We walk safety rounds at chemical plants for their operators and want machines to take over the night rounds.
We need a four-wheeled outdoor robot that patrols a site by itself and measures the air on its way.

1. We need 30 machines a year. The first go straight to customers' sites, where our own staff must be able to change batteries and instruments with hand tools.
2. It carries 35 kg of equipment at 6 km/h on level ground, climbs 15 degree ramps with it, and stays put there with the power off.
3. It works for 12 hours between charges and is full again within 12 hours.
4. Our docks exist. They give 48 V DC, 13 A, through two sprung contacts side by side, 110 mm apart, which reach any surface 130 to 170 mm above the ground.
5. While manoeuvring it passes 1,000 mm gates and is at most 1,600 mm long. It passes under cable trays at 1.9 m and turns round on an 8 m road.
6. All four wheels stay on the ground with one of them on a 50 mm sill. Standing loaded, it has 120 mm of ground clearance. It survives hitting a kerb with one front wheel at full speed.
7. Without payload it weighs at most 150 kg, the limit of our van's lift.
8. It draws air from 1.3 to 1.7 m above the ground, and sees all round from at least 1.3 m.
9. People share its routes. They need a stop control at each end and a way to call our control room. Touching someone in reverse must stop it. A 200 N push at 1.5 m must neither bend nor topple it.
10. It works from -20 to +40 °C in driving rain, with cameras and lights to IP65. Routes stay outside explosion zones.
11. The maker is a small metal and plastics workshop. It can't laminate glass fibre, and hard moulds are out of reach at this volume.

**Design reasoning**

**Twelve hours and a ramp**

The ramp and the working day set the drive and the battery, so I start there. My first budget was 115 kg. Adding up the pieces and wiring gives about 132 kg, so I size for 132 + 35 = 167 kg, or 1,640 N. With 6% rolling resistance, a 15 degree ramp asks 1,640 x (0.259 + 0.058) = 520 N, which is 109 N m at wheels of 210.5 mm radius.

Skid steering would save a steered axle. But turning on the spot at a grip of 0.8 means dragging the tyres sideways: 0.8 x 1,640 N x 0.46 m = 603 N m. Over a track of 650 mm that asks 928 N, or 195 N m, on each side. The ramp needs 109 N m from both wheels together. So I steer the front wheels and drive the rear ones.

One bought transaxle does it, with a 500 W motor, 39:1 gearing and a differential. Two hub motors would need two drivers and two brakes. At 3,000 rpm the wheels turn at 77 rpm, which is 6.1 km/h. The motor gives 1.6 x 39 x 0.9 = 56 N m without end and 120 N m for a short time. Its 6 N m spring brake holds 234 N m at the wheels, and the ramp pulls with 89.

I budget a mean draw of 400 W: about 250 W for rolling and 100 W for electronics, with some reserve. Twelve hours take 4.8 kWh. Lead-acid at 35 Wh/kg would weigh 137 kg. Two 12.8 V, 200 Ah lithium iron phosphate batteries hold 5.12 kWh and weigh 38 kg. They stand across the robot between the axles, as low as the belly allows. The 600 W charger gives 20.8 A, so a full charge takes 9.6 hours. In frost the batteries warm themselves first.

**Four wheels on uneven concrete**

Each axle swings as one frame on two bushed arms, against two coil-over dampers. Such a frame can't tilt, so on a sill one wheel would hang in the air. I therefore let the front beam rock on a 40 mm trunnion, 5 degrees each way. That lifts one wheel 650 x sin 5° = 57 mm over the other. Both driven wheels keep their load, which matters with an open differential. The price is that the front axle gives the body no support against leaning until a stop meets its arm.

For the kerb I take 4.6 kN on one front wheel, an estimate still to be tested. The beam is 50 x 50 x 2.5 tube in S355. Where the trunnion's weld begins it sees 4,600 x 305 / 7,165 mm³ = 196 MPa. The trunnion is bored to 22 mm and sees 4,600 x 325 / 5,710 mm³ = 262 MPa, also in S355. The two 6004 bearings in a front hub lie on either side of the tyre's middle. The harder loaded one takes 2.6 kN of the knock, about half its static rating.

Steering on the spot takes roughly 0.8 x 410 N x 40 mm for each wheel, 26 N m together. The worm gearmotor gives 30 N m and peaks at 50. The worm holds without a brake, and a clutch slips at 80 N m, so a kerb can't strip the gears. The sensor sits on the output and still reads true afterwards.

**A tall mast on a low frame**

The frame is 30 mm square 6061 tube, TIG welded. The two upper rails have 3 mm walls. With 350 N in the middle between the damper tops they see 350 x 553 / 4 / 5,313 mm³ = 9 MPa from that load, with the screw holes ignored. Steel tube of the same size would weigh nearly three times as much.

The mast is a 114.3 x 4 mm pipe with a 125 mm tube above it. The push of 200 N at 1.5 m puts only about 6 MPa into the pipe, beside its lower cable hole. The deck is lowered over the pipe first, because the 236 mm head would never pass its hole. Six cameras at 1,473 mm stand 60 degrees apart with 72 degree lenses, so their views overlap. An intercom with a call button sits on the mast's front. The air inlet is a separate stainless rod, which breathes at 1,346 mm under a rain cap.

**Skins without a laminating room**

Thirty sets a year suit vacuum forming: hull, deck, cowl and lid are 3 mm ASA, trimmed on a router. Moulds milled from tooling board will do for that. Forming asks for draft, rounded edges and no undercuts. Nose, bumper, front housing and head have recesses, bosses and screw seats on several sides, so they are sintered in PA12 without tools. The bumper is 786 mm long and lies aslant in a 700 mm machine: at 36 degrees it takes 665 mm of length and 503 of height. Brackets and trays are laser cut, and folded where needed. Hubs, pins and pivot sleeves are turned.

ASA grows more than the frame. Between the hull's end screws, 883 mm apart, 40 K makes a difference of about 2.5 mm, or 1.25 mm at each end. The screws clamp on 10 mm spacers in 13 mm holes, which leaves 1.5 mm. Foam tapes close the seams, and O-rings seal mast and head.

**Wires, air and the order of building**

The front and mast looms run outside the rails, so that the batteries' way stays free. Axle leads leave through glands with slack loops. The sample hose goes from the rod through filter and pump to the analyser. Two stop loops run through a lever in front and a button at the tail. Either one drops the traction contactor and closes the brake, while the computer stays on.

The frame gets its power units and lower mast first, then nose, hull and bumper. The axles rise from below. Trays and batteries follow, then deck, head, cowl and lid. For service the lid opens 60 degrees. With the leads and hoses unplugged, four screws free the instrument tray, and two more, with two cable ties, free the lock's keeper and the battery strap. The front battery lifts out, and the rear one slides forward and follows.

**Against the brief**

- Payload: missed as it stands. Drive, springs and rails are sized for 35 kg, but the only mounts are those of the instruments. It needs a load carrier bolted to the upper rails; its place and the height of its load have to be worked out, with the lid and the batteries' way left free.
- Speed: 6.1 km/h on paper. The margin is under 2%, and loaded tyres flatten and roll on a smaller radius, so it is to be tested.
- Ramp: short climbs only, and on paper: 109 N m against 120, before this list's changes add their weight. Without end it climbs about 6 degrees loaded. How long the motor stands 15 degrees is to be tested. Staying there with the power off is missed as it stands. The brake is strong enough to hold it there. But only the rear wheels are braked, and facing downhill they carry less, so their grip on a wet ramp is to be tested. Even with half the weight on them they need tan 15° / 0.5 = 0.54, so the front wheels must get spring brakes too, whose room in the rims is still to be checked; all four together need 0.27. The controller doesn't steer while they are closed: wheels 75 mm outside their kingpins would then drag with another 2 x 0.8 x 410 N x 75 mm = 49 N m, against the gearmotor's 30.
- Running time: 12.8 hours at 400 W on paper. That is a thin margin: twelve hours take 94% of a new, warm pack, and at -20 °C it gives less. So the cold case isn't shown; insulation or larger batteries must be worked out, then tested. The front brakes, the scanner and the added weight will draw more; 5,120 Wh / 12 h allows 427 W in all. Charging outside frost takes 9.6 hours, or about 11.5 if the electronics draw 100 W meanwhile. The charger's losses and, in frost, the warming come on top, so the electronics must sleep in the dock; the full time is still to be added up and tested.
- Dock: met for reach. The plates lie 110 mm apart, 159 mm above the ground when empty and about 150 loaded. The charger's 600 W take 12.5 A before its losses, so its input must be limited to the dock's 13 A.
- Gate: met, 786 mm straight and about 875 mm at full lock. Length: met, 1,420 mm, or about 1,440 at full lock. Height: met, 1,657 mm. Turning: met, about 7 m.
- Sill: met, 57 mm of twist. I estimate that the loaded robot reaches its bump stops on a 50 mm sill at full speed, with 2 mm left between tyre and hull; that gap is to be tested.
- Clearance: met, 142 mm under the pivot blocks' screws and about 130 loaded.
- Kerb: beam and trunnion hold on paper; the whole axle is to be tested.
- Mass: about 132 kg before this list's changes, under the lift's 150 but 15% over my own budget. They may add 16 kg at most, since at 183 kg loaded the ramp asks 183 x 9.81 x 0.317 x 0.2105 = 120 N m, all that the motor gives. Their weight is still to be added up.
- Air inlet: met, 1,346 mm. View all round: met, from 1,473 mm. The inlet's 30 mm cap stands about 130 mm in front of the left camera's lens, but its top lies 89 mm lower. That is 34 degrees down, and the picture ends at about 22. On a rod 100 mm longer the cap would hide some 12 degrees, which the neighbouring cameras don't cover.
- Stop control at the tail and call point: met, at 652 and about 883 mm, where ISO 13850 asks 600 to 1,700 for a stop. Stop control in front: missed, since the lever sits low, at 287 mm. It must move up to the mast's front, beside the call button; its room in the intercom's housing and its lead's way through the mast have to be worked out.
- Contact in reverse: met for width only. The safety edge spans 785 mm, as wide as the wheels, and its ends stand 37 mm behind the rear tyres. Backing at full lock, the outer front wheel would run about 120 mm outside the edge's path. So the controller backs only with the wheels straight; turning round on an 8 m road needs no reverse. An edge across the middle 540 mm would leave each rear wheel about 120 mm further out. Ultrasonic probes slow the robot before that. But someone they miss is touched at 2 km/h, and with the rear brakes alone the stop then takes 0.556² / (2 x 0.4 x 9.81) = 39 mm, while the edge stands out 20. So the controller must never back faster than 0.5 km/h. The stop within the edge's travel is to be tested, and so is a knock or a foot on the bumper's ends, which reach 193 mm past the middles of its arms. In front, protection is missed: there is no contact edge, and a safety-rated laser scanner must stop the robot short of people; its range follows from the braking distance, still to be measured. The load carrier, the front brakes, the raised front stop and the scanner aren't in the model below yet, nor are the slower reverse, the charger's input limit, the electronics' sleep in the dock and the insulation or larger batteries. All of these hold up its release.
- Push: to be tested. It makes 300 N m against 421 N m of standing moment on four wheels. The rear pair alone resists about half of that, so the body first leans onto a front stop. How far its weight shifts in that lean has to be worked out. The printed head takes the hand.
- Rain, IP65 and temperature: to be tested.
- Service with hand tools: met for batteries and instruments.

design.py (build123d, millimetres) builds the pieces and their assembly, and ends with product, the parts list, where each made piece names the folder of its shop programs. Part 1 of 5:

FILE: design.py
"""Four-wheeled outdoor patrol robot fitted as an air laboratory. The nose points to -y, the robot's left is +x, the front axle is at y = 0."""
from functools import cache
from itertools import combinations
from math import acos, atan2, cos, degrees, dist, hypot, radians, sin, tan

from build123d import *


SIDES, SIDE_NAMES = (1, -1), ("left", "right")
UP = (Align.CENTER, Align.CENTER, Align.MIN)
DOWN = (Align.CENTER, Align.CENTER, Align.MAX)
CUT = Mode.SUBTRACT
CLEAR = {3: 3.4, 4: 4.5, 5: 5.5, 6: 6.6, 8: 9, 10: 10.5}  # ISO 273 clearance holes
WASHER_T = 1.6  # ISO 7089 M6 and M8
PITCH = {3: 0.5, 4: 0.7, 5: 0.8, 6: 1, 8: 1.25, 10: 1.5, 12: 1.75}

# Wheels; lengths along a wheel's axis count outward from the tyre's middle
WHEELBASE, TRACK = 920, 650
TYRE_R, TYRE_W, BEAD_R = 210.5, 136, 101.5  # 145/75 R8; this knobby pattern is narrower than its name
AXLE_Z = TYRE_R
TREAD_ROWS, TREAD_DEPTH, SPOKES = 40, 7, 5
WHEEL_PCD, HUB_PILOT, HUB_FLANGE, BOLT_SEAT = 68, 48, 88, 10
HUB_BACK, HUB_NECK, HUB_FACE, HUB_NOSE = -25, 14, 24, 29
AXLE_D, AXLE_NUT, AXLE_WASHER_T, AXLE_END = 20, 21, 5, 44
BEARING_D, BEARING_W = 42, 12  # 6004

# Steering
KINGPIN_X, KINGPIN_D, KNUCKLE_H, KNUCKLE_R, KNUCKLE_FACE = 250, 16, 64, 16, 28
BEAM, BEAM_WALL, BEAM_HALF = 50, 2.5, 215  # a knock at 6 km/h puts up to 4.6 kN on one wheel, and 200 MPa into the beam
YOKE_T, YOKE_W, YOKE_GAP, YOKE_NOSE, YOKE_BEND = 6, 56, 69, 22, 14  # the last is the bends' inside radius; they end at the thrust washer's rim
STEER_ARM, STEER_ARM_T, ARM_INSET, PITMAN_PIN, TIE_Z = 72, 10, 20, 16, 246
ARM_WRAP = 40  # the steering arm's root reaches this many degrees round the knuckle's boss, and is welded all round
STEER_RANGE, LOCK_STOP = 17.5, 21  # the pitman arm turns the wheels by 19.4 and 16 degrees; the inner one's stop
ROD_END_H, BALL_W = 43, 14  # ISO 12240-4 series K, M10
TIE_SPAN = KINGPIN_X - ARM_INSET - PITMAN_PIN
TIE_LENGTH = TIE_SPAN - 2 * (ROD_END_H - 16)
GEARMOTOR_Z, GEARMOTOR_PCD, GEARMOTOR_TAP, BRACKET_BOLT, BRACKET_T = 285, 56, 14, 82, 4
SKID_Z, SKID_T, SKID_EDGE, HOUSING_Z = AXLE_Z - BEAM / 2, 3, 0.5, 191  # the housing stands on bosses, and drains through the gap under its edge

# Suspension; points are (y, z)
ARM_X, ARM_GAP, FORK_PLAY, CHEEK_T, LUG_T = 165, 30, 0.3, 4, 5
FRONT_PIVOT, REAR_PIVOT = (275, 162), (770, 162)
DAMPER_SHUT, DAMPER_OPEN, FRONT_RIDE, REAR_RIDE = 281, 310, 301, 301  # between the eyes; the wheels move 1.8 times as far
DAMPER_CAN, FLAP_GRIP = 38, 1  # the hole of a splash flap is this much a side smaller than the can
SPRING_SEAT, SPRING_TOP, SPRING_BORE, FRONT_WIRE, REAR_WIRE = 72, 139, 35, 6, 6.5  # the seats count from the lower and the upper eye
FRONT_TOP, REAR_TOP, FRONT_LEAN, REAR_LEAN = (262, 480), (815, 480), 26, -7
FRONT_EYE, REAR_EYE = [(y - ride * sin(radians(a)), z - ride * cos(radians(a))) for (y, z), a, ride in ((FRONT_TOP, FRONT_LEAN, FRONT_RIDE), (REAR_TOP, REAR_LEAN, REAR_RIDE))]
BLOCK_W, BLOCK_T, BUSH_D, SLEEVE_D, BLOCK_SCREWS = 26, 20, 25, 18, (58, 92)
ROLL, TRUNNION_D, ROLL_HUB, ROLL_HUB_Y = 5, 40, (54, 44, 80), 144  # the front beam rocks on a trunnion, so either wheel rises 57 over the other; outside, bore and length of its hub
ROLL_FLANGE, SEAL_CORD, SEAL_GAP, TRUNNION_WASHER_T = (48, 2), 2.5, 2.1, 4  # an O-ring round each bush's flange keeps the grease in and the water out
SWING_TUBE, SWING_TUBE_Y, STOP_Z = (60, 30, 2), ROLL_HUB_Y, 204  # the tube between the front arms; top of the arms' noses
SEAT_Z, SEAT_BOLT = 184, 34
MOTOR_AT, MOTOR_FACE, MOTOR_L = (100, 45), 35, 150  # (y, z) from the rear axle
FIRST_STAGE, FINAL_STAGE = (7, 42), (8, 52)  # pitch radii, 39:1 together

# Frame
TUBE, TUBE_WALL, RAIL_WALL, RAIL_X = 30, 2, 3, 200
LOWER_Z, UPPER_Z = 202, 535
POST_Y, RAIL_Y = (322, 723), (20, 1060)
CROSS_Y = (35, FRONT_TOP[0], *POST_Y, REAR_TOP[0], 1045)
FRAME_TOP, TUBE_FOOT, BAY_Z, BAY_Y = UPPER_Z + TUBE / 2, UPPER_Z - TUBE / 2, LOWER_Z + TUBE / 2 + 4, sum(POST_Y) / 2
PIVOT_PAD, PIVOT_PAD_T = (24, 60, 3), 20
PIVOT_SEAT = LOWER_Z - TUBE / 2 - PIVOT_PAD_T
HULL_SCREWS = [(s * ARM_X, y) for s in SIDES for y in (430, 615)]
HULL_STAY_Y, HULL_STAY = (72, 955), (24, 20)
TRAY_SCREWS, INSTRUMENT_SCREWS, STRAP_SCREWS = [[(s * RAIL_X, y) for s in SIDES for y in row] for row in ((586, 1008), (375, 480), (BAY_Y,))]
RAIL_NUTS = sorted(TRAY_SCREWS + INSTRUMENT_SCREWS + STRAP_SCREWS, reverse=True)
DECK_SCREWS = [(s * x, y) for x, y in ((100, POST_Y[0]), (50, CROSS_Y[-1])) for s in SIDES]
DECK_RESTS = [(s * 112, CROSS_Y[0]) for s in SIDES]
FIXING_PAD, DECK_POST_D = (26, 24, 12), 20
BUMPER_POST, BUMPER_POST_Y, BUMPER_BOLT_PITCH = (20, 60, 2), 1020, 36  # flat bar, welded along the underside of a rail
NOSE_SCREWS, NOSE_PAD_Z, NOSE_SEAT = [(s * 60, RAIL_Y[0] - FIXING_PAD[1] / 2) for s in SIDES], 524, 514
BATTERY = (180, 351, 249)  # they stand across the robot, one behind the other
TRAY_Z = FRAME_TOP + 2

# Mast and head
MAST_Y, MAST_D, UPPER_MAST_D = 135, 114.3, 125
MAST_WALL, HEAD_SEAT = 4, 115  # wall of the lower tube; bore of the upper one at the head
MAST_FOOT, MAST_STEP, MAST_LAP, HEAD_Z, MAST_PCD = FRAME_TOP + 12, 1015, 70, 1273, 146
REAR_ANGLES = (150, 210)  # screws on the back of mast and head, from straight ahead
CAMERA_Z, PATH_CAMERA_Z, BEACON_Z, BAND_TOP, BAND_R, CAP_Z, TOP_Z = 1473, 1431, 1502, 1520, 113, 1570, 1657
CAMERA_ANGLES, BEACON_ANGLES = range(30, 360, 60), range(15, 360, 30)
CARRIER_Z, CARRIER_T, HEAD_POST_R, BOWL_POSTS, PILLARS = 1450, 4, 78, (60, 180, 300), (0, 120, 240)
PILLAR_R, LOWER_PILLAR, UPPER_PILLAR, BOARD_T = 42, 45, 60, 1.6
BEACON_BOARD_Z = CARRIER_Z + CARRIER_T + LOWER_PILLAR
PILLAR_TOP = BEACON_BOARD_Z + BOARD_T + UPPER_PILLAR
ANTENNAS = [(s * x, y) for x, y in ((123, 58), (148, 182)) for s in SIDES]
ROD_AT, ROD_D, ROD_FOOT, ROD_TOP = (235, 156), 14, 500, 1384  # the cap stays below the left camera's picture
RING_CORD, RING_GROOVE, COLLAR_RING_Z, ROD_RING_Z = 3, (2.4, 3.5), 14, 612  # O-rings on mast, head and rod; depth and width of their grooves
BOWL_RING, LID_RING, CAP_RING = (110, HEAD_Z - 28), (210, BAND_TOP - 4), (105, CAP_Z + 17)  # bore and height

# A table lists the corners of the left half, at the centres of the edge radii.
WALL, EDGE_R, BLEND_R = 3, 10, 8
DECK_Z, ROOF_Z, BELLY_Z = 600, 742, 172
BELT = [(-115, 582), (58, 496), (280, 462), (714, 432), (1234, 588)]  # (y, z) of the deck's lower edge
BAND_H, HULL_LAP, BELT_GAP = 26, 10, 4
SHELL_HOLE, SHELL_SPACER = 13, 10  # the screws bear on spacers in wide holes, so that the shells can grow in the sun
GASKET_T, GASKET_GRIP = 2, 0.4  # the hull's gaskets are this much a side smaller than what passes through them
TRIM_H, DECK_APEX, HULL_APEX = 14, (0, 550, 7000), (0, 550, -6000)  # height of a trimmed rim; the points that the draft aims at
DECK_EDGE = [(146, -66, 574), (292, 44, 516), (316, 88, 501), (350, 280, 477), (381, 716, 447), (236, 1088, 556), (108, 1162, 586)]
DECK_CROWN = [(110, 5, 590), (170, 60, 590), (170, 1100, 590)]
DECK_OPENING = [(222, 336), (245, 400), (245, 880), (222, 1027)]
HULL_PLAN = [(144, -59), (287, 49), (309, 90), (343, 281), (374, 715), (230, 1083), (106, 1155)]  # a wall and BELT_GAP inside the deck's edge
HULL_LIFT = (0, 12, 12, 12, 11, 0, 0)  # the band under the belt is this much narrower at each corner, and the tyres rise into that room
NOSE_PLAN, NOSE_GAP = [(157, -150), (157, -41), (120, 20)], 2
KEEL = [(205, 312, BELLY_Z + EDGE_R), (205, 733, BELLY_Z + EDGE_R), (222, 297, 470), (222, 748, 470)]
CHIN = [(170, 150, 424), (226, 190, 420), (236, 320, 420), (150, 70, 500), (250, 140, 480), (262, 320, 470)]
FLANK_AT, FLANK_TAPER, FLANK_DRAFT = (335, 306, 428), 0.07, 0.05
FLANK = [(286, 450), (428, 186), (671, 186), (703, 426)]  # (y, z)
ARCH = [(292, 258, 450), (305, 392, 186)]
UPPER_PANEL = [(312, 430), (692, 403), (400, 277)]
LOWER_PANEL = [(697, 402), (669, 198), (440, 214), (402, 274)]
PANEL_SEAM = (575, 296)
COWL_EDGE = [(190, 277, 588), (280, 326, 544), (338, 402, 504), (371, 722, 478), (226, 1080, 580), (103, 1152, 606)]
COWL_TOP = [(165, 318, 612), (235, 740, ROOF_Z - EDGE_R), (252, 352, 574), (340, 540, 556), (366, 726, 556), (318, 790, 660), (262, 860, 716), (195, 960, ROOF_Z - EDGE_R), (80, 1128, ROOF_Z - EDGE_R)]
LID_BODY = [(150, 328, 590), (246, 362, 550), (328, 550, 540), (305, 660, 560), (135, 378, 728), (216, 398, 716), (282, 585, 708), (250, 745, 720), (120, 420, 738), (190, 440, 738), (225, 610, 738), (205, 800, 738)]
LID_PANEL = [(95, 455, 743), (150, 520, 743), (150, 860, 743), (70, 960, 743), (115, 425, 725), (180, 510, 725), (180, 870, 725), (85, 990, 725)]
LID_FRONT_RECESS = [(76, 334, 600), (72, 350, 760), (150, 280, 594), (156, 280, 760)]
LID_SIDE_RECESS = [(252, 386, 596), (316, 560, 590), (244, 390, 760), (308, 570, 760), (270, 326, 590), (380, 610, 584), (266, 316, 760), (380, 634, 760)]
LID_R, LID_END, LID_GAP, COWL_GAP = 14, 1074, 4, 2  # seals lie in the gaps
TAIL_SCREWS = [(s * x, 1094) for s in SIDES for x in (16, 44)]
LID_UNDER, LID_STRIPS, LOCK_WAY = LID_PANEL[0][2] + LID_R - WALL, (490, 900), 24  # the lid is bonded to two strips, the front one with the lock
LID_PLAN = [(176, 306), (260, 346), (346, 525), (350, 580), (290, 722), (210, 905), (80, LID_END)]
COWL_PLAN = [(168, 277), (190, 263), (287, 318), (348, 398), (384, 726), (321, 878), (234, 1088), (105, 1163)]  # along the outside of the wall, whose foot stands on the tape
COWL_OPENING = [(186, 336), (225, 358), (225, 780), (170, 915), (70, LID_END - 18)]
NOSE_BROW = [(45, -127, 610), (100, -115, 610), (147, -72, 582), (147, -45, 590), (104, 24, 599), (75, -40, 607), (45, -128, 582), (128, -107, 596), (128, -105, 576), (147, -68, 540), (147, -45, 530), (104, 24, 512), (40, -100, 545)]
NOSE_JAW = [(98, -113, 572), (94, -109, 518), (112, -60, 572), (108, -60, 514), (96, 30, 572), (92, 30, 500)]
NOSE_CHEEK = [(104, -98, 532), (148, -66, 528), (148, -46, 524), (142, -62, 482), (134, -40, 480), (100, -80, 506), (100, -20, 524), (100, -20, 498)]
NOSE_NECK = [(116, 13, 600), (116, 13, 487), (150, -43, 584), (150, -43, 517), (150, -68, 576), (150, -68, 534), (90, -60, 514)]
STEREO_X, STEREO_Z, STEREO_Y, LAMP_AT = 61, 544, -106, (117, -114, 588)
STEREO_MOUTH, STEREO_DEPTH = (76, 50, 11), 24
LAMP_BOSS, PORT_BOSS, BOSS_REACH = 32, 22, 30  # diameters, and how far ahead of its seat a boss may run to meet the skin
HOUSING_LOBE = [*((x, y, z) for x, y in ((34, -57), (158, -57), (166, -44), (178, 10), (178, 55), (160, 90), (20, 90), (20, -35)) for z in (170, 335)),
                (36, -36, 354), (150, -36, 354), (173, 10, 357), (173, 55, 357), (150, 78, 357), (70, 78, 357), (52, 10, 357)]
HOUSING_SHOULDER = [*((x, y, z) for x, y in ((140, -38), (188, -36), (200, 15), (200, 65), (172, 86), (140, 86)) for z in (168, 328)), (140, -22, 344), (184, -20, 344), (192, 15, 344), (192, 60, 344), (140, 76, 344)]
HOUSING_CREST = [(x, y, z) for y in (42, 76) for x, z in ((-12, 343), (48, 356), (80, 356), (80, 320), (-12, 320))]
HOUSING_WAIST = [(80, -32, 165), (80, 86, 165), (80, -32, 326), (80, -14, 339), (80, 74, 339), (80, 86, 330)]
HOUSING_GROOVES = [([(172, -6), (148, -24), (123, -32), (72, -32)], 8), ([(150, 24), (132, 32), (62, 32), (40, 26)], 8), ([(70, 32), (70, 86)], 4)]  # path and width
COVER_PLAN, LEVER_AT = [(81, -80), (81, -32), (123, -32), (148, -24), (174, -24), (174, -80)], (140, -40, 287)
HOUSING_SCREWS = [(-150, -54), (58, -54), (-110, 92), (110, 92), (184, -34), (100, -54), (150, -54)]  # the last two in the service cover
POD_UPPER = [(40, 100, 985), (24, 90, 1008), (20, 48, 996), (34, 40, 972), (36, 14, 890), (16, 7, 868), (18, 22, 848), (42, 100, 858), (20, 90, 835)]
POD_LOWER = [(30, 95, 870), (30, 95, 790), (16, 90, 770), (20, 34, 860), (20, 34, 800), (10, 34, 786)]
POD_FACE, POD_TILT, POD_SCREWS, SPEAKER_Z = (0, 23, 940), 17.6, (915, 965), 810
BUMPER_PLAN = [(355, 1092), (385, 1110), (385, 1140), (311, 1182)]  # as wide as the wheels
BUMPER, BUMPER_R = [*((x, y, z) for x, y in BUMPER_PLAN for z in (478, 502)), (348, 1104, 512), (368, 1135, 512), (306, 1170, 512)], 8


# ---------------------------------------------------------------- shared forms
def both(points):
    """The closed outline of which points is the left half."""
    return [*points, *((-x, y) for x, y in reversed(points))]


def around(angle, radius, z):
    """A place on the mast's or head's rim, angle from straight ahead, with its z pointing outward and its y up."""
    return Rot(0, 0, angle) * Pos(0, -radius, z) * Rot(90, 0, 0)


def spot(angle, radius):
    return radius * sin(radians(angle)), -radius * cos(radians(angle))


def outline(points, radius=0):
    """A face through points, with its corners rounded."""
    turn = sum(a[0] * b[1] - b[0] * a[1] for a, b in zip(points, [*points[1:], points[0]]))
    with BuildSketch() as face:
        Polygon(*(points if turn > 0 else points[::-1]), align=None)
        if radius:
            fillet(face.vertices(), radius)
    return face.sketch


def prism(points, low, high, radius=0, plane=Plane.XY):
    with BuildPart() as solid:
        with BuildSketch(plane.offset(low)):
            add(outline(points, radius))
        extrude(amount=high - low)
    return solid.part


def turned(profile):
    """A solid of revolution about z from (radius, z) points."""
    with BuildPart() as solid:
        with BuildSketch(Plane.XZ):
            add(outline(profile))
        revolve(axis=Axis.Z)
    return solid.part


def ring(outer, bore, low, high):
    return turned([(bore / 2, low), (outer / 2, low), (outer / 2, high), (bore / 2, high)])


def faceted(corners, radius, mirrored=True):
    """The faceted body spanned by corners, grown by radius so that every edge is a blend of that size."""
    points = [Vector(p) for p in corners] + [Vector(-x, y, z) for x, y, z in corners if mirrored and x]
    facets = {}
    for a, b, c in combinations(points, 3):
        normal = (b - a).cross(c - a)
        if normal.length > 1e-6:
            normal = normal.normalized()
            heights = [normal.dot(p - a) for p in points]
            if max(heights) < 1e-6 or min(heights) > -1e-6:
                facets[tuple(i for i, h in enumerate(heights) if abs(h) < 1e-6)] = normal if max(heights) < 1e-6 else -normal
    faces = []
    for members, normal in facets.items():
        plane = Plane(sum((points[i] for i in members), Vector()) / len(members), z_dir=normal)
        rim = sorted((points[i] for i in members), key=lambda p: atan2(plane.to_local_coords(p).Y, plane.to_local_coords(p).X))
        faces.append(Face(Wire.make_polygon(rim)))
    return Solid(Shell(faces)).offset_3d(None, radius, kind=Kind.ARC)


def skirt(edge, z, apex=DECK_APEX):
    """The corners of an edge carried on to height z, with 3 degrees of draft and more."""
    top = Vector(apex)
    return [tuple(top + (Vector(p) - top) * ((z - top.Z) / (p[2] - top.Z))) for p in edge]


def belt_z(y):
    (y0, z0), (y1, z1) = next(pair for pair in zip(BELT, BELT[1:]) if y <= pair[1][0])
    return z0 + (z1 - z0) * (y - y0) / (y1 - y0)


def belt_block(lift, z):
    """All that lies between the belt line, raised by lift, and height z."""
    return prism([*((y, h + lift) for y, h in BELT), (BELT[-1][0], z), (BELT[0][0], z)], -430, 430, plane=Plane.YZ)


def on_skin(form, start, way):
    """The place where a ray meets a shell's outside, with its z along the normal."""
    point, normal = min(form.find_intersection_points(Axis(start, way)), key=lambda hit: (hit[0] - Vector(start)).length)
    return Plane(point, x_dir=Vector(1, 0, 0) - normal * normal.X, z_dir=normal).location


# ---------------------------------------------------------------- shells
HULL_EDGE = [skirt([p], p[2] + lift, HULL_APEX)[0] for p, lift in zip(((x, y, round(belt_z(y)) - BAND_H + EDGE_R) for x, y in HULL_PLAN), HULL_LIFT)]
HULL_RIM = HULL_EDGE + skirt(HULL_EDGE, 610, HULL_APEX)


def trim_line(edge, lift=TRIM_H, apex=DECK_APEX):
    """The plan of a shell whose skirt ends on the belt line."""
    corners = [skirt([p], belt_z(p[1]) + lift, apex)[0][:2] for p in edge]
    return outline(both(corners)).wire().offset_2d(EDGE_R)


def upright(wire):
    return Solid.extrude(Face(wire), (0, 0, 800))


def flank_x(y, z):
    return FLANK_AT[0] + FLANK_TAPER * (y - FLANK_AT[1]) + FLANK_DRAFT * (z - FLANK_AT[2])


@cache
def deck_form(inset=0):
    return faceted(DECK_EDGE + DECK_CROWN + skirt(DECK_EDGE, 410), EDGE_R - inset)


@cache
def cowl_form(inset=0):
    return faceted(COWL_EDGE + COWL_TOP + skirt(COWL_EDGE, 430), EDGE_R - inset)


def blended(grown, inset):
    """Shrinks a body that was drawn BLEND_R too large, which leaves a fillet in each of its creases."""
    half = grown.solid().offset_3d(None, -BLEND_R - inset, kind=Kind.ARC) & prism([(0, -500), (500, -500), (500, 1500), (0, 1500)], -100, 900)
    return half + half.mirror(Plane.YZ)


@cache
def hull_form(inset=0):
    with BuildPart() as form:
        for corners in (HULL_RIM, [(flank_x(y, z), y, z) for y, z in FLANK] + ARCH, KEEL, CHIN):
            add(faceted(corners, EDGE_R + BLEND_R))
    return blended(form.part, inset)


@cache
def lid_form(inset=0):
    recess = faceted(LID_SIDE_RECESS, EDGE_R - BLEND_R, mirrored=False)
    with BuildPart() as form:
        add(faceted(LID_BODY, LID_R + BLEND_R))
        add(faceted(LID_PANEL, LID_R + BLEND_R))
        add([recess, recess.mirror(Plane.YZ), faceted(LID_FRONT_RECESS, EDGE_R - BLEND_R).moved(Pos(0, -10, 0))], mode=CUT)
        add(cowl_form(-BLEND_R - WALL - LID_GAP))
    return blended(form.part, inset)


def make_hull():
    with BuildPart() as hull:
        add(hull_form())
        add(hull_form(WALL), mode=CUT)
        add(belt_block(HULL_LAP, 700), mode=CUT)
        add(upright(trim_line(HULL_EDGE, HULL_LAP - TRIM_H, HULL_APEX)), mode=Mode.INTERSECT)
        add(prism(both(NOSE_PLAN), 400, 700, 6), mode=CUT)
        with BuildSketch(Plane.XY.offset(BELLY_Z - 1)):  # windows for the pivot pads, holes for screws and drain
            with Locations(*PIVOT_PADS):
                RectangleRounded(*PAD_WINDOW)
            for d, points in BELLY_HOLES:
                with Locations(*points):
                    Circle(d / 2)
        extrude(amount=WALL + 2, mode=CUT)
        with BuildSketch(Plane.XY.offset(355)):  # the dampers pass here
            with Locations(*DAMPER_WAYS):
                RectangleRounded(*DAMPER_WINDOW)
            with Locations(*BUMPER_POSTS):
                RectangleRounded(*BUMPER_WAY)
        extrude(amount=170, mode=CUT)
        for d, points in SKIN_HOLES:
            with Locations(*under_hull(points)):
                Cylinder(d / 2, 4 * WALL, mode=CUT)
    return hull.part


def make_deck():
    with BuildPart() as deck:
        add(deck_form())
        add(deck_form(WALL), mode=CUT)
        add(belt_block(0, 380), mode=CUT)
        add(upright(trim_line(DECK_EDGE)), mode=Mode.INTERSECT)
        add(prism(both(NOSE_PLAN), 400, 700, 6), mode=CUT)
        with BuildSketch(Plane.XY.offset(500)):
            add(outline(both(DECK_OPENING), 12))
            with Locations((0, MAST_Y)):
                Circle(MAST_D / 2 + 3)
            with Locations(*ANTENNAS):
                Circle(6.25)
            with Locations(ROD_AT):
                Circle(ROD_D / 2 + 2)
            with Locations(*DECK_SCREWS):
                Circle(SHELL_HOLE / 2)
        extrude(amount=120, mode=CUT)
    return deck.part


def make_cowl():
    with BuildPart() as cowl:
        add(deck_form(-COWL_GAP - WALL))
        add(cowl_form())
        add(prism(both(COWL_PLAN), 420, 800, 11), mode=Mode.INTERSECT)
        add(cowl_form(WALL), mode=CUT)
        add(deck_form(-COWL_GAP), mode=CUT)
        add(prism(both(COWL_OPENING), 590, 760, 12), mode=CUT)
        with Locations(*[Pos(x, y, ROOF_Z) for x, y in TAIL_SCREWS]):
            Cylinder(CLEAR[6] / 2, 4 * WALL, mode=CUT)
        with Locations(stop_seat()):
            Cylinder(22.5 / 2, 4 * WALL, mode=CUT)  # IEC 60947-5-1 panel hole
    return cowl.part


def make_lid():
    with BuildPart() as lid:
        add(lid_form())
        add(lid_form(WALL), mode=CUT)
        add(prism(both(LID_PLAN), 500, 800, 25), mode=Mode.INTERSECT)
        with Locations((0, LID_STRIPS[0], LID_UNDER)):  # the lock's head stands through it, in a bead of silicone
            Cylinder(LOCK_WAY / 2, 20, mode=CUT)
    return lid.part


def foam_tape(form, plan, radius, inset, width, thickness):
    """Tape as it lies on a shell, before it is squeezed, inset from the rim of the shell above."""
    rim = outline(both(plan), radius).wire()
    with BuildPart() as tape:
        add(upright(rim.offset_2d(-inset)) - upright(rim.offset_2d(-inset - width)))
        add(belt_block(BAND_H, -10), mode=CUT)
        add(form(-thickness), mode=Mode.INTERSECT)
        add(form(), mode=CUT)
    return tape.part


def make_lid_seal():
    """A hollow D of sponge rubber, which 40 N a metre close; drawn solid"""
    return foam_tape(cowl_form, LID_PLAN, 25, 3, 9, 1.5 * LID_GAP)


def make_cowl_seal():
    return foam_tape(deck_form, COWL_PLAN, 11, 1, 5, 1.5 * COWL_GAP)


def make_belt_seal():
    """Round the hull's rim, its ends butted to the nose seal; the deck's skirt wedges down over it"""
    rim = trim_line(HULL_EDGE, HULL_LAP - TRIM_H, HULL_APEX)
    with BuildPart() as tape:
        add(upright(rim.offset_2d(1.25 * BELT_GAP)) - upright(rim))
        add([belt_block(1, -10), belt_block(HULL_LAP, 900), upright(outline(both(NOSE_PLAN), 6).wire().offset_2d(NOSE_GAP / 4))], mode=CUT)
    return tape.part


def make_nose_seal():
    """On the nose's neck, against the cut edges of deck and hull"""
    notch = outline(both(NOSE_PLAN), 6).wire()
    with BuildPart() as tape:
        add(deck_form() - deck_form(9) - belt_block(0, 380))
        add(faceted(HULL_RIM, EDGE_R) - faceted(HULL_RIM, EDGE_R - 9) - belt_block(HULL_LAP, 700))
        add(upright(notch.offset_2d(NOSE_GAP / 4)) - upright(notch.offset_2d(-1.25 * NOSE_GAP)), mode=Mode.INTERSECT)
    return tape.part


def hull_gasket(window, post):
    """Closes a window of the hull and is stretched over the post in it"""
    with BuildPart() as gasket:
        with BuildSketch():
            RectangleRounded(window[0] + 12, window[1] + 8, 8)
            RectangleRounded(post[0] - 2 * GASKET_GRIP, post[1] - 2 * GASKET_GRIP, post[2] - GASKET_GRIP, mode=CUT)
        extrude(amount=GASKET_T)
    return gasket.part


def make_pad_gasket():
    return hull_gasket(PAD_WINDOW, PIVOT_PAD)


def make_post_gasket():
    """Longer than the post, which meets the hull at a slant"""
    w, length, corner = BUMPER_POST
    return Pos(0, 0.3) * hull_gasket((BUMPER_WAY[0], BUMPER_WAY[1] + 7), (w, length + 2.4, corner))


def make_upper_panel():
    front, rear, low = UPPER_PANEL
    with BuildPart() as panel:
        with BuildSketch() as face:
            with BuildLine():
                Polyline(rear, front, low)
                ThreePointArc(low, (PANEL_SEAM[0], PANEL_SEAM[1] + 14), rear)
            make_face()
            fillet(face.vertices(), 2)
        extrude(amount=WALL / 2, both=True)
    return panel.part


def make_lower_panel():
    with BuildPart() as panel:
        with BuildSketch() as face:
            with BuildLine():
                Polyline(*LOWER_PANEL[::-1])
                ThreePointArc(LOWER_PANEL[0], (PANEL_SEAM[0] + 2, PANEL_SEAM[1] + 11), LOWER_PANEL[-1])
            make_face()
            fillet(face.vertices().sort_by(Axis.Y)[:2], 16)
            fillet(face.vertices().sort_by(Axis.Y)[-2:], 2)
        extrude(amount=WALL / 2, both=True)
    return panel.part


def panel_place(side):
    normal = Vector(1, -side * FLANK_TAPER, -side * FLANK_DRAFT)
    return Plane((side * flank_x(0, 0), 0, 0), x_dir=(side * FLANK_TAPER, 1, 0), z_dir=normal).offset(side * (EDGE_R + WALL / 2)).location


@cache
def rod_seat():
    return on_skin(deck_form(), (*ROD_AT, 900), (0, 0, -1))


@cache
def stop_seat():
    return on_skin(cowl_form(), (-130, 1400, 652), (0, -1, 0))


def under_hull(points):
    return [on_skin(hull_form(), (x, y, 0), (0, 0, 1)) for x, y in points]


GLAND_D, GLANDS = 25, [(-10, 235), (28, 880), (-30, 1004), (78, 880)]  # for the front axle's leads, the brake's, the bumper's and the motor's
VENT_D, VENT_AT, DRAIN_D, DRAIN_AT = 20, (-15, 880), 12, (0, 680)
STAY_SCREWS = [(s * RAIL_X, y) for y in HULL_STAY_Y for s in SIDES]
PIVOT_PADS = [(s * ARM_X, y + way * sum(BLOCK_SCREWS) / 2) for y, way in ((FRONT_PIVOT[0], 1), (REAR_PIVOT[0], -1)) for s in SIDES]
DAMPER_WAYS = [(s * ARM_X, y) for s in SIDES for y in (FRONT_TOP[0] - 33.5, REAR_TOP[0] + 4.5)]
PAD_WINDOW, DAMPER_WINDOW, BUMPER_WAY = (32, 68, 6), (46, 50, 22), (28, 68, 6)
CHARGE_X, CHARGE_PITCH = 55, 160
CHARGE_SCREWS = [(s * CHARGE_X, BAY_Y + t * CHARGE_PITCH / 2) for s in SIDES for t in SIDES]
BELLY_HOLES = ((SHELL_HOLE, HULL_SCREWS), (CLEAR[5], CHARGE_SCREWS), (DRAIN_D, [DRAIN_AT]))
SKIN_HOLES = ((GLAND_D + 0.5, GLANDS), (VENT_D, [VENT_AT]), (SHELL_HOLE, STAY_SCREWS))


# ---------------------------------------------------------------- printed covers
def nose_form(inset=0):
    with BuildPart() as form:
        add([faceted(NOSE_BROW, 8 - inset), faceted(NOSE_JAW, 8 - inset), faceted(NOSE_NECK, 5 - inset)])
        split(bisect_by=Plane.XZ.offset(NOSE_GAP + inset - RAIL_Y[0]))
    return form.part


NOSE_PORTS = [(s * x, y, 596) for x, y in ((24, -131), (69, -125)) for s in SIDES]
STEREO_SCREWS = [(s * 16, STEREO_Z) for s in SIDES]


def make_nose():
    cheek = faceted(NOSE_CHEEK, 5, mirrored=False)
    lamps = [Pos(s * LAMP_AT[0], *LAMP_AT[1:]) * Rot(90, 0, 0) for s in SIDES]
    ports = [Pos(p) * Rot(90, 0, 0) for p in NOSE_PORTS]
    under_skin = nose_form(1)
    with BuildPart() as nose:
        add([nose_form(), cheek, cheek.mirror(Plane.YZ)])
        add(nose_form(WALL), mode=CUT)
        # The wall behind the windows and the lamps' bosses run forward into the skin, and shut each recess toward the inside
        surround = oblong(2 * (STEREO_X + WALL) + STEREO_MOUTH[0], STEREO_MOUTH[1] + 2 * WALL, STEREO_Z)
        add(prism(surround, -STEREO_Y - 6, BOSS_REACH - STEREO_Y, plane=Plane.XZ) & under_skin)
        for seats, d, length in ((lamps, LAMP_BOSS, 16), (ports, PORT_BOSS, 10)):
            with Locations(*[p * Pos(0, 0, 2) for p in seats]):
                Cylinder(d / 2, length, align=DOWN)
            add([p * ring(d, 0, 0, BOSS_REACH) & under_skin for p in seats])
        bulkhead = [(110, RAIL_Y[0]), (110, 10), (80, 10), (80, -10), (40, -10), (40, 13)]
        add(prism(both(bulkhead), 480, UPPER_Z + 10) & under_skin)
        add(prism(both([(100, 16), (100, RAIL_Y[0])]), TUBE_FOOT - 4, UPPER_Z + 10))  # bears on the frame
        add(prism(both([(100, FRAME_TOP - 1), (100, DECK_Z - 12)]), -RAIL_Y[0], -10, 6, Plane.XZ), mode=CUT)  # way for the camera and the leads
        for side in SIDES:  # flared camera recesses
            with BuildSketch(Plane.XZ.offset(-STEREO_Y)), Locations((side * STEREO_X, STEREO_Z)):
                RectangleRounded(56, 34, 7)
            with BuildSketch(Plane.XZ.offset(STEREO_DEPTH - STEREO_Y)), Locations((side * STEREO_X, STEREO_Z)):
                RectangleRounded(*STEREO_MOUTH)
            loft(mode=CUT)
            with Locations(Pos(side * STEREO_X, STEREO_Y, STEREO_Z) * Rot(90, 0, 0)):
                Cylinder(10, 20, mode=CUT)
        with Locations(*NOSE_SCREWS):  # pockets for the frame's pads, screwed from below
            with Locations((0, 0, NOSE_PAD_Z)):
                Box(FIXING_PAD[0] + 2, FIXING_PAD[1] + 2, FIXING_PAD[2] + 0.6, align=UP, mode=CUT)
                Cylinder(CLEAR[6] / 2, 20, align=DOWN, mode=CUT)
            with Locations((0, FIXING_PAD[1] / 2, NOSE_PAD_Z + FIXING_PAD[2] / 2)):  # room for the welds
                Box(FIXING_PAD[0] + 9, 9, FIXING_PAD[2] + 9, mode=CUT)
            with Locations((0, 0, NOSE_SEAT)):
                Cylinder(7, 45, align=DOWN, mode=CUT)
        with Locations(*lamps):
            Cylinder(13.5, 20, align=UP, mode=CUT)
            Cylinder(10, 30, align=DOWN, mode=CUT)
        with Locations(*ports):
            Cone(7.5, 11, 10, align=UP, mode=CUT)
            Cylinder(6, 20, align=DOWN, mode=CUT)
        with Locations(*[Pos(x, STEREO_Y + 6, z) * Rot(-90, 0, 0) for x, z in STEREO_SCREWS]):
            Cylinder(2.5, 11, align=DOWN, mode=CUT)
    return nose.part


def housing_form(inset=0):
    with BuildPart() as form:
        add(faceted(HOUSING_WAIST, 5 - inset))
        for corners in (HOUSING_LOBE, HOUSING_SHOULDER, HOUSING_CREST):
            add(faceted(corners, 5 - inset, mirrored=False))
        split(bisect_by=Plane.YZ)
        mirror(about=Plane.YZ)
    return form.part


def housing_grooves(floor, grow=0):
    """The kinked grooves that part the top into panels."""
    with BuildPart() as grooves:
        with BuildSketch(Plane.XY.offset(floor)):
            for path, width in HOUSING_GROOVES:
                for a, b in zip(path, path[1:]):
                    SlotCenterPoint(((a[0] + b[0]) / 2, (a[1] + b[1]) / 2), b, width + 2 * grow)
            mirror(about=Plane.YZ)
        extrude(amount=20)
    return grooves.part


@cache
def housing_shell():
    x, y, z = LEVER_AT
    with BuildPart() as shell:
        add(housing_form())
        add(housing_form(WALL), mode=CUT)
        well = Pos(x, 0, 0) * prism(oblong(50, 24, y - 9), z - 35, z + 35)  # for the stop lever
        add([well & housing_form(1), housing_grooves(353, 2.5) & housing_form(1)])
        split(bisect_by=Plane.XY.offset(HOUSING_Z))
        with Locations(*[(*p, SKID_Z) for p in HOUSING_SCREWS]):
            Cylinder(7, 20, align=UP)
        with BuildSketch(Plane.XZ.offset(-y)), Locations((x, z)):
            RectangleRounded(32, 54, 8)
        with BuildSketch(Plane.XZ.offset(-y + 24)), Locations((x, z)):
            RectangleRounded(44, 66, 10)
        loft(mode=CUT)
        with Locations(Pos(LEVER_AT) * Rot(90, 0, 0)):
            Cylinder(8.15, 12, mode=CUT)
        with Locations(*[(s * 190, 0, SKID_Z) for s in SIDES]):  # the beam passes here
            Box(60, BEAM + 6, 2 * BEAM + 6, mode=CUT)
        with Locations(*[(s * 185, 70, SKID_Z) for s in SIDES]):  # arms and tie rods pass here
            Box(100, 100, 160, mode=CUT)
        with Locations((0, 90, 250)):  # room for the pitman arm and the leads
            Box(96, 30, 156, mode=CUT)
        add(housing_grooves(355.5), mode=CUT)
        with BuildSketch(Plane((120, -51, 347), x_dir=(1, 0, 0), z_dir=(0, -1, 1))):  # vent
            with Locations(*[(6.6 * (i + j % 2 / 2) - 31, 5.6 * j - 8.4) for j, cells in enumerate((12, 11, 11, 10)) for i in range(cells)]):
                RegularPolygon(2.7, 6, rotation=30)
        extrude(amount=6, both=True, mode=CUT)
        with Locations(*[(*p, SKID_Z) for p in HOUSING_SCREWS]):
            Cylinder(2.5, 11, align=UP, mode=CUT)
    return shell.part


def make_front_housing():
    with BuildPart() as housing:
        add(housing_shell())
        add(upright(outline(COVER_PLAN, 3).wire().offset_2d(1)), mode=CUT)
    return housing.part


def make_service_cover():
    with BuildPart() as cover:
        add(housing_shell())
        add(upright(outline(COVER_PLAN, 3).wire().offset_2d(-1)), mode=Mode.INTERSECT)
    return cover.part


BUMPER_POSTS, BUMPER_SEAT = [(s * RAIL_X, BUMPER_POST_Y) for s in SIDES], 476
BUMPER_ARM, BUMPER_SCREW_Y, BUMPER_BOLT_Y = (34, 12), (1114, 1158), [BUMPER_POST_Y - s * BUMPER_BOLT_PITCH / 2 for s in SIDES]
BUMPER_SCREWS, BUMPER_BOLTS = [[(x, y) for x, _ in BUMPER_POSTS for y in row] for row in (BUMPER_SCREW_Y, BUMPER_BOLT_Y)]
BUMPER_ARM_HOLES = [*((0, y, CLEAR[8]) for y in BUMPER_BOLT_Y), *((0, y, CLEAR[6]) for y in BUMPER_SCREW_Y)]
BUMPER_RIB, BUMPER_ROOF, BUMPER_BACK, BUMPER_DUCT = BUMPER_SEAT + BUMPER_ARM[1], BUMPER[-1][2] + BUMPER_R - WALL, BUMPER_PLAN[3][1] + BUMPER_R, (1130, 506)
# Four ultrasonic probes look aft from the bumper, over a safety edge that stops the drive on contact
PROBE_Z, PROBE_D, PROBE_L, EDGE_Z, EDGE_SECTION, EDGE_WING = 507, 19, 14, 485.5, (15, 20), 78
BUMPER_BEVEL = degrees(atan2(BUMPER_PLAN[3][1] - BUMPER_PLAN[2][1], BUMPER_PLAN[2][0] - BUMPER_PLAN[3][0]))


def on_bumper(side, along, z):
    """A place on the bumper's back, with its z pointing out; along counts outward from the corner where the bevelled end begins."""
    x, y = BUMPER_PLAN[3]
    return Pos(side * x, y, z) * Rot(0, 0, -side * BUMPER_BEVEL * (along > 0)) * Pos(side * along, BUMPER_R) * Rot(-90, 0, 0)


PROBES = [on_bumper(s, along, PROBE_Z) for s in SIDES for along in (-231, 44)]
EDGE_LEAD = Pos(-30, BUMPER_BACK, EDGE_Z) * Rot(90, 0, 0)


def make_bumper():
    def rib(x, foot, t):
        return prism([(1086, foot), (BUMPER_BACK - 2, foot), (BUMPER_BACK - 2, 504), (BUMPER_BACK - 18, 518), (1102, 518), (1086, 504)], x - t / 2, x + t / 2, plane=Plane.YZ)

    with BuildPart() as bumper:
        add(faceted(BUMPER, BUMPER_R))
        add(faceted(BUMPER, BUMPER_R - WALL), mode=CUT)
        add(prism(both([(343, 1102), (363, 1130), (306, 1170)]), 460, 480, 10), mode=CUT)  # open below
        add([rib(x, 496, WALL) for x in (-110, 0, 110)])
        for x, _ in BUMPER_POSTS:  # ribs that lie on the arms, with a way for a probe's lead
            add(rib(x, BUMPER_RIB, 20))
            with Locations((x, 1088, BUMPER_RIB)):
                Box(BUMPER_ARM[0] + 0.6, 16, BUMPER_ARM[1] + 0.6, align=DOWN, mode=CUT)
            with Locations((x, *BUMPER_DUCT)):
                Cylinder(8, 20, rotation=(0, 90, 0), mode=CUT)
        with Locations(*[(*p, BUMPER_RIB) for p in BUMPER_SCREWS]):
            Cylinder(3.5, 15, align=UP, mode=CUT)
        with Locations(*PROBES):
            Cylinder(PROBE_D / 2 + 2.5, PROBE_L + 2, align=DOWN)
            Cylinder(PROBE_D / 2, 24, align=DOWN, mode=CUT)
        with Locations(EDGE_LEAD):
            Cylinder(5.5, 4 * WALL, mode=CUT)
    return bumper.part


def make_safety_edge():
    """A hollow rubber profile with a switching strip in its tip; drawn solid"""
    width, rise = EDGE_SECTION
    back = outline(both(BUMPER_PLAN)).wire()
    end = [tuple((on_bumper(1, EDGE_WING, 0) * Pos(0, 0, out)).position)[:2] for out in (-5, 80)]
    with BuildPart() as edge:
        with BuildSketch(Plane.XY.offset(EDGE_Z)):
            add(Face(back.offset_2d(BUMPER_R + rise)))
        extrude(amount=width / 2, both=True)
        fillet(edge.edges().filter_by(Axis.Z, reverse=True), 6)
        add(upright(back.offset_2d(BUMPER_R)), mode=CUT)
        add(upright(outline(both(end)).wire()), mode=Mode.INTERSECT)
    return edge.part


def make_bumper_arm():
    """A person on the ledge above it bends it with 180 MPa. That, or a knock of 4 kN, leaves the welded rail under 100 MPa."""
    half = BUMPER_ARM[0] / 2
    return plate(both([(half, BUMPER_POST_Y - BUMPER_POST[1] / 2), (half, BUMPER_PLAN[0][1]), (10, BUMPER_SCREW_Y[1] + 16)]), BUMPER_ARM[1], 6, BUMPER_ARM_HOLES)


def make_bumper_post():
    return plate(oblong(*BUMPER_POST[:2]), TUBE_FOOT - BUMPER_RIB, BUMPER_POST[2], [(0, s * BUMPER_BOLT_PITCH / 2, 8) for s in SIDES])  # M8 right through


def make_tail_cap():
    with BuildPart() as cap:
        add(faceted([(62, 1116, 740), (56, 1140, 740), (44, 1119, 751), (40, 1134, 751)], 5))
        split(bisect_by=Plane.XY.offset(ROOF_Z))
        add(prism(both([(70, LID_END + 4), (70, 1122)]), ROOF_Z, ROOF_Z + LID_GAP + WALL, 5))
        with Locations(*[(x, y, ROOF_Z + LID_GAP + WALL) for x, y in TAIL_SCREWS]):
            CounterSinkHole(CLEAR[6] / 2, 6.72, counter_sink_angle=90)  # ISO 10642
    return cap.part


def make_mast_collar():
    bore = MAST_D / 2 + 0.4
    with BuildPart() as collar:
        add(turned([(bore, 0), (80, 0), (79, 5), (74, 8), (73, 19), (70, 23), (64, 25), (61, 34), (bore, 34)]))
        fillet(collar.edges().filter_by(GeomType.CIRCLE).filter_by(lambda e: 62 < e.radius < 79.5), 3)
        with Locations((0, 0, COLLAR_RING_Z)):
            Cylinder(MAST_D / 2 + RING_GROOVE[0], RING_GROOVE[1], mode=CUT)
    return collar.part


POD = Pos(POD_FACE) * Rot(90 - POD_TILT, 0, 0)
DETECTOR_SCREWS = [(s * 26, v) for s in SIDES for v in (-38, 22)]
BUTTON_AT = POD * Pos(0, -60, 0)
INTERCOM_PLAN, POD_WINDOW, GASKET_GAP = [(13, -41), (20, -50), (32, -46), (32, 30), (21, 38), (19, 54)], (38, 74), 1.2


def make_intercom_pod():
    with BuildPart() as pod:
        add([faceted(POD_UPPER, 7), faceted(POD_LOWER, 7)])
        add([faceted(POD_UPPER, 2), faceted(POD_LOWER, 2)], mode=CUT)
        with Locations(*[(0, MAST_Y - MAST_D / 2 + 6, z) for z in POD_SCREWS]):  # bridges on the mast
            Box(84, 24, 16)
        with Locations(*[POD * Pos(p) for p in DETECTOR_SCREWS]):
            Cylinder(5, 10, align=DOWN)
        with Locations(BUTTON_AT):
            Cylinder(17, 6, align=DOWN)
        split(bisect_by=Plane(POD), keep=Keep.BOTTOM)
        with Locations((0, MAST_Y, 900)):
            Cylinder(MAST_D / 2, 400, mode=CUT)
        with Locations(POD):
            Box(*POD_WINDOW, 20, mode=CUT)
        with Locations(*[POD * Pos(p) for p in DETECTOR_SCREWS]):
            Cylinder(2, 24, mode=CUT)
        with Locations(BUTTON_AT):
            Cylinder(9.65, 16, mode=CUT)
        with Locations(*[Pos(0, MAST_Y - MAST_D / 2, z) * Rot(90, 0, 0) for z in POD_SCREWS]):
            Cylinder(CLEAR[5] / 2, 20, mode=CUT)
        with Locations(Pos(0, 27, SPEAKER_Z) * Rot(90, 0, 0)):
            Cylinder(14, 16, mode=CUT)
    return pod.part


def make_intercom_gasket():
    with BuildPart() as gasket:
        add(plate(both(INTERCOM_PLAN), 1.25 * GASKET_GAP, 3, [(x, y, CLEAR[3]) for x, y in DETECTOR_SCREWS]))
        Box(*POD_WINDOW, 10, mode=CUT)
    return gasket.part


def make_rod_foot():
    seat = rod_seat()
    with BuildPart() as foot:
        with Locations((*ROD_AT, 0)):
            add(turned([(0, 530), (30, 530), (27, 572), (17, 616), (14, 621), (0, 621)]))
        split(bisect_by=Plane(seat))
        with Locations(seat):
            add(prism([(-56, -14), (-10, -42), (26, -44), (68, 26), (62, 100), (-42, 76)], 0, 5, 10))
        with Locations((*ROD_AT, 580)):
            Cylinder(ROD_D / 2 + 0.3, 120, mode=CUT)
        with Locations((*ROD_AT, ROD_RING_Z)):
            Cylinder(ROD_D / 2 + RING_GROOVE[0], RING_GROOVE[1], mode=CUT)
    return foot.part


def make_rod_tip():
    """Rain cap: air enters from below, between the skirt and the socket."""
    with BuildPart() as tip:
        Cylinder(15, 40, align=DOWN)
        fillet(tip.edges().sort_by(Axis.Z)[-1], 9)
        with Locations((0, 0, -8)):
            Cylinder(12.5, 8, align=DOWN, mode=CUT)
            Cylinder(4.5, 14, align=DOWN, mode=CUT)
            with PolarLocations(10.8, 8):
                Cylinder(1.6, 34, align=DOWN, mode=CUT)
        with Locations((0, 0, -18)), PolarLocations(15.6, 8, 22.5):  # flutes
            Cylinder(2, 22, align=DOWN, mode=CUT)
        with Locations((0, 0, -20)):
            Cylinder(ROD_D / 2 + 0.1, 20, align=DOWN, mode=CUT)
    return tip.part


def tongue(grow):
    """The bowl's front tongue, which rises into the band round the path camera."""
    return prism(both([(62 + grow, 1385), (19 + grow, 1467 + grow)]), 60, 130, 5, Plane.XZ)


def band_wall():
    seat = ring_seat(LID_RING[0])
    return turned([(BAND_R - 3, 1393), (BAND_R, 1440), (BAND_R, BAND_TOP), (seat + 1, BAND_TOP), (seat, BAND_TOP - 1.5), (seat, BAND_TOP - 9), (BAND_R - 5, BAND_TOP - 10), (BAND_R - 5, 1420),
                   (104, 1415), (104, 1412), (BAND_R - 6, 1412), (BAND_R - 6, 1393)])


def window_cut():
    """Flared mouth and seat of a camera window; z = 0 is the seat."""
    return turned([(0, -8), (11, -8), (11, 0), (16.2, 0), (16.2, 2), (26, 8), (0, 8)])


WINDOW_R = BAND_R - 5


def ring_groove(bore, z):
    """For an O-ring on a spigot; the bore that slides over it squeezes it by a fifth."""
    return ring(bore + 6, bore + 0.2, z - RING_GROOVE[1] / 2, z + RING_GROOVE[1] / 2)


def ring_seat(bore):
    """The radius of the bore that seals on such a ring."""
    return bore / 2 + 0.1 + RING_GROOVE[0]


def make_head_bowl():
    """The head is sealed to IP65: the band is bonded to the bowl, and mast, lid and cap close on O-rings; every insert is blind"""
    spigot = HEAD_SEAT / 2 - 0.3
    with BuildPart() as bowl:
        add(turned([(104.5, 1393), (107.5, 1393), (111, 1413), (BAND_R - 0.5, 1440), (BAND_R - 0.5, 1475), (104.5, 1475)]))
        add(tongue(0), mode=Mode.INTERSECT)
        add(ring(2 * WINDOW_R - 0.6, 209, 1411, 1480) & tongue(7))  # lip behind the seam
        add(turned([(spigot - 1, HEAD_Z - 35), (spigot, HEAD_Z - 34), (spigot, HEAD_Z), (64, HEAD_Z), (87, 1298), (106.5, 1392), (106.5, 1412), (103, 1412), (103, 1392), (84, 1300), (61, HEAD_Z + 4), (spigot - 11, HEAD_Z + 4), (spigot - 11, HEAD_Z - 35)]))
        add(ring_groove(*BOWL_RING), mode=CUT)
        add(prism([(-63, HEAD_Z), (-70, HEAD_Z), (-87.5, 1297), (-85.5, 1298)], -2.5, 2.5, plane=Plane.YZ))  # rib under the chin
        with Locations(*[(*spot(a, HEAD_POST_R), CARRIER_Z) for a in BOWL_POSTS]):  # posts under the carrier
            Cylinder(7, CARRIER_Z - 1297, align=DOWN)
            Cylinder(2.5, 12, align=DOWN, mode=CUT)
        for side in SIDES:  # ledges for the video encoder
            add(prism([(side * r, z) for r, z in ((41, ENCODER_Z), (93.5, ENCODER_Z), (86, 1302), (41, ENCODER_Z - 16))], -6, 6, plane=Plane.XZ))
            with Locations((side * ENCODER_EAR, 0, ENCODER_Z)):
                Cylinder(2.5, 11, align=DOWN, mode=CUT)
        with Locations(around(0, WINDOW_R, PATH_CAMERA_Z)):
            add(window_cut(), mode=CUT)
        with Locations(*[around(a, spigot, HEAD_Z - 18) for a in REAR_ANGLES]):
            Cylinder(3, 18.4, mode=CUT)
    return bowl.part

def make_head_band():
    with BuildPart() as band:
        add(band_wall())
        with Locations(*[around(a, WINDOW_R, CAMERA_Z) for a in CAMERA_ANGLES]):
            Cylinder(19, 4, align=DOWN)
            add(window_cut(), mode=CUT)
        add([tongue(1.5), ring(2 * WINDOW_R, 0, 1390, 1480) & tongue(7.5)], mode=CUT)
        add(prism([(-72, 1390), (-62, 1403), (130, 1403), (130, 1390)], -130, 130, plane=Plane.YZ), mode=CUT)
        with BuildSketch(*[Plane(around(a, BAND_R - 2.5, BEACON_Z)) for a in BEACON_ANGLES]):
            SlotOverall(21, 14)
        extrude(amount=5, mode=CUT)
        with Locations(*[around(a, BAND_R, BEACON_Z) for a in BEACON_ANGLES]):
            Cylinder(4.05, 20, mode=CUT)
    return band.part


def make_head_lid():
    lip, neck = ring_seat(LID_RING[0]) - 0.3, ring_seat(CAP_RING[0]) - 0.3
    with BuildPart() as lid:
        add(turned([(BAND_R + 0.4, 1515), (118, 1515), (118, 1540), (111, 1546), (109, 1554), (70, 1566), (65, CAP_Z), (57.5, CAP_Z), (57.5, CAP_Z + 11), (56.5, CAP_Z + 12), (neck, CAP_Z + 12), (neck, CAP_Z + 21), (neck - 1, CAP_Z + 22),
                    (49.5, CAP_Z + 22), (49.5, CAP_Z - 6), (12, CAP_Z - 6), (12, PILLAR_TOP), (68, PILLAR_TOP), (106, 1551), (108, 1544), (114, 1538), (114, BAND_TOP + 6), (102.5, BAND_TOP + 3),
                    (102.5, BAND_TOP - 9), (lip - 1, BAND_TOP - 9), (lip, BAND_TOP - 8), (lip, BAND_TOP), (BAND_R + 0.4, BAND_TOP)]))
        add([ring_groove(*LID_RING), ring_groove(*CAP_RING)], mode=CUT)
        fillet(lid.edges().filter_by(GeomType.CIRCLE).filter_by(lambda e: round(e.radius) in (109, 111, 118) and e.center().Z > 1530), 4)
        with Locations(*[(*spot(a, PILLAR_R), CAP_Z - 8) for a in PILLARS]):
            Cylinder(CLEAR[4] / 2, 10, mode=CUT)
        with Locations(*[around(a, 57.5, CAP_Z + 7) for a in REAR_ANGLES]):
            Cylinder(2, 12.4, mode=CUT)
    return lid.part


def make_head_cap():
    with BuildPart() as cap:
        for foot, shoulder, top, mode in ((61.5, 49, TOP_Z, Mode.ADD), (58.5, 46, TOP_Z - WALL, CUT)):
            with BuildSketch(Plane.XZ) as section:
                with BuildLine():
                    Polyline((0, top), (0, CAP_Z), (foot, CAP_Z), (foot - 0.7, CAP_Z + 14), (shoulder, top - 10))
                    RadiusArc((shoulder, top - 10), (0, top), -130)
                make_face()
                fillet(section.vertices().sort_by(Axis.Y)[-2], shoulder - 33)
            revolve(axis=Axis.Z, mode=mode)
        seat = ring_seat(CAP_RING[0])
        add(turned([(seat + 1, CAP_Z + 12.5), (59, CAP_Z + 12.5), (56, CAP_Z + 27), (seat, CAP_Z + 27), (seat, CAP_Z + 14)]))
        with Locations(*[around(a, 60.5, CAP_Z + 7) for a in REAR_ANGLES]):
            Cylinder(CLEAR[3] / 2, 10, mode=CUT)
            Cylinder(3.5, 4, align=UP, mode=CUT)
    return cap.part


# ---------------------------------------------------------------- wheels
def make_tyre():
    crown, half = TYRE_R - TREAD_DEPTH, TYRE_W / 2
    block = [(-16, -10), (-10, 0), (-16, 10), (9, 10), (15, 0), (9, -10)]
    shoulder = [(crown - 7, 35), (TYRE_R - 4, 37), (TYRE_R - 9, 51), (TYRE_R - 18, 60), (crown - 25, 65), (crown - 27, 59), (crown - 11, 45)]
    with BuildPart() as tyre:
        with BuildSketch(Plane.XZ):
            with BuildLine():
                Polyline((BEAD_R + 11, 52), (BEAD_R, 52), (BEAD_R, 42), (BEAD_R + 9, 43))
                ThreePointArc((BEAD_R + 9, 43), (150, half - 7), (crown - 13, 40))
                TangentArc((crown - 8, 0), (crown - 13, 40), tangent=(0, 1))
                ThreePointArc((BEAD_R + 11, 52), (151, half), (crown - 6, 46))
                TangentArc((crown, 0), (crown - 6, 46), tangent=(0, 1))
                mirror(about=Plane.XZ)
            make_face()
        revolve(axis=Axis.Z)
        knob, lug = prism(block, crown - 3, TYRE_R + 1, plane=Plane.YZ) & ring(2 * TYRE_R, 0, -half, half).rotate(Axis.Z, 180), prism(shoulder, -12, 12, plane=Plane.XZ)
        step = 360 / TREAD_ROWS
        row = [knob, lug, lug.mirror(Plane.XY), *(Rot(0, 0, step / 2) * Pos(-1.5, 0, s * 23) * knob for s in SIDES)]
        add([Rot(0, 0, k * step) * part for k in range(TREAD_ROWS) for part in row])
    return tyre.part


def make_rim():
    barrel = [(BEAD_R, 52), (110, 52), (111, 55), (109, 58), (103, 58), (101, 55), (98, 54), (96, 46), (95, 20)]
    with BuildPart() as rim:
        add(turned([*barrel, *((r, -z) for r, z in reversed(barrel))]))
        add(turned([(0, HUB_FACE), (47, HUB_FACE), (46, 44), (43, 48), (0, 48)]))
        with PolarLocations(0, SPOKES):
            add(faceted([(40, -11, 29), (40, 11, 29), (40, -7, 43), (40, 7, 43), (96, -8, 27), (96, 8, 27), (96, -4, 42), (96, 4, 42)], 3, mirrored=False))
        add(turned([(0, 20), (HUB_PILOT / 2 + 0.05, 20), (HUB_PILOT / 2 + 0.05, HUB_NOSE + 1), (20, HUB_NOSE + 1), (20, 40), (19, 40), (19, 60), (0, 60)]), mode=CUT)
        with Locations((0, 0, HUB_FACE + BOLT_SEAT)), PolarLocations(WHEEL_PCD / 2, 4, 45):
            Cylinder(CLEAR[10] / 2, 40, mode=CUT)
            Cylinder(8.75, 20, align=UP, mode=CUT)
    return rim.part


def make_dust_cap():
    return turned([(16.5, 38), (18.5, 38), (19.4, 39.5), (19.4, 39.9), (19, 39.9), (19, 48), (21, 48), (20, 51), (0, 53), (0, 50.5), (16.5, 49)])


# ---------------------------------------------------------------- stock forms
CRUSH, SLEEVE_PLAY = (14, 9), 0.5  # outside and bore of the sleeves that keep an M8 bolt from crushing a tube


def box_tube(w, h, wall, length, holes=(), sleeve=0):
    """Sawn box section along z, centred; holes are (z, diameter, "x" or "y") right through, and opened for a sleeve in the -x or +y wall."""
    with BuildPart() as tube:
        with BuildSketch():
            RectangleRounded(w, h, wall)
            Rectangle(w - 2 * wall, h - 2 * wall, mode=CUT)
        extrude(amount=length / 2, both=True)
        for z, d, way in holes:
            with Locations(Pos(0, 0, z) * (Rot(0, 90, 0) if way == "x" else Rot(90, 0, 0))):
                Cylinder(d / 2, w + h, mode=CUT)
                if sleeve:
                    Cylinder((sleeve + SLEEVE_PLAY) / 2, w + h, align=DOWN, mode=CUT)
    return tube.part


def plate(points, thickness, radius, holes=(), windows=()):
    """Laser-cut plate on z = 0; holes are (x, y, diameter), windows (x, y, width, length)."""
    with BuildPart() as cut:
        with BuildSketch():
            add(outline(points, radius))
            for x, y, d in holes:
                with Locations((x, y)):
                    Circle(d / 2, mode=CUT)
            for x, y, w, length in windows:
                with Locations((x, y)):
                    RectangleRounded(w, length, 10, mode=CUT)
        extrude(amount=thickness)
    return cut.part


def disc(diameter, bore, thickness, holes=()):
    with BuildPart() as cut:
        with BuildSketch():
            Circle(diameter / 2)
            Circle(bore / 2, mode=CUT)
            for x, y, d in holes:
                with Locations((x, y)):
                    Circle(d / 2, mode=CUT)
        extrude(amount=thickness)
    return cut.part


def oblong(w, length, y=0):
    return both([(w / 2, y - length / 2), (w / 2, y + length / 2)])


def folded(line, t, radius, width, holes=(), corner=3):
    """Bent strip. line: (x, z) corners of its middle; radius: inside; holes: (x, y, z, diameter) on that middle."""
    with BuildPart() as strip:
        with BuildLine(Plane.XZ) as middle:
            FilletPolyline(*line, radius=radius + t / 2)
        path = middle.wire()
        with BuildSketch(Plane(path @ 0, x_dir=(0, 1, 0), z_dir=path % 0)):
            Rectangle(width, t)
        sweep(path=path)
        tips = [Vector(x, s * width / 2, z) for x, z in (line[0], line[-1]) for s in SIDES]
        fillet([e for e in strip.edges() if any((e.center() - p).length < 0.01 for p in tips)], corner)
        for x, y, z, d in holes:
            a, b = min(zip(line, line[1:]), key=lambda leg: dist(leg[0], (x, z)) + dist((x, z), leg[1]) - dist(*leg))
            with Locations(Plane((x, y, z), z_dir=(a[1] - b[1], 0, b[0] - a[0]))):
                Cylinder(d / 2, 2 * t, mode=CUT)
    return strip.part


def hat(foot, leg, height, t):
    """Middle line of a hat section that stands on z = 0 and is height tall."""
    return both([(foot, t / 2), (leg, t / 2), (leg, height - t / 2)])[::-1]


# ---------------------------------------------------------------- bought units: centre, size and sockets
CLINCH_HOLE, UNIT_HOLE, STANDOFF_HOLE, BUFFER_H, STRAP_T, FLANGE_T = 8.7, 5.4, 4.2, 15, 3, 3
PAD_T, PAD_GAP = 8, 6.5  # strap and posts squeeze their foam pads by a fifth and more
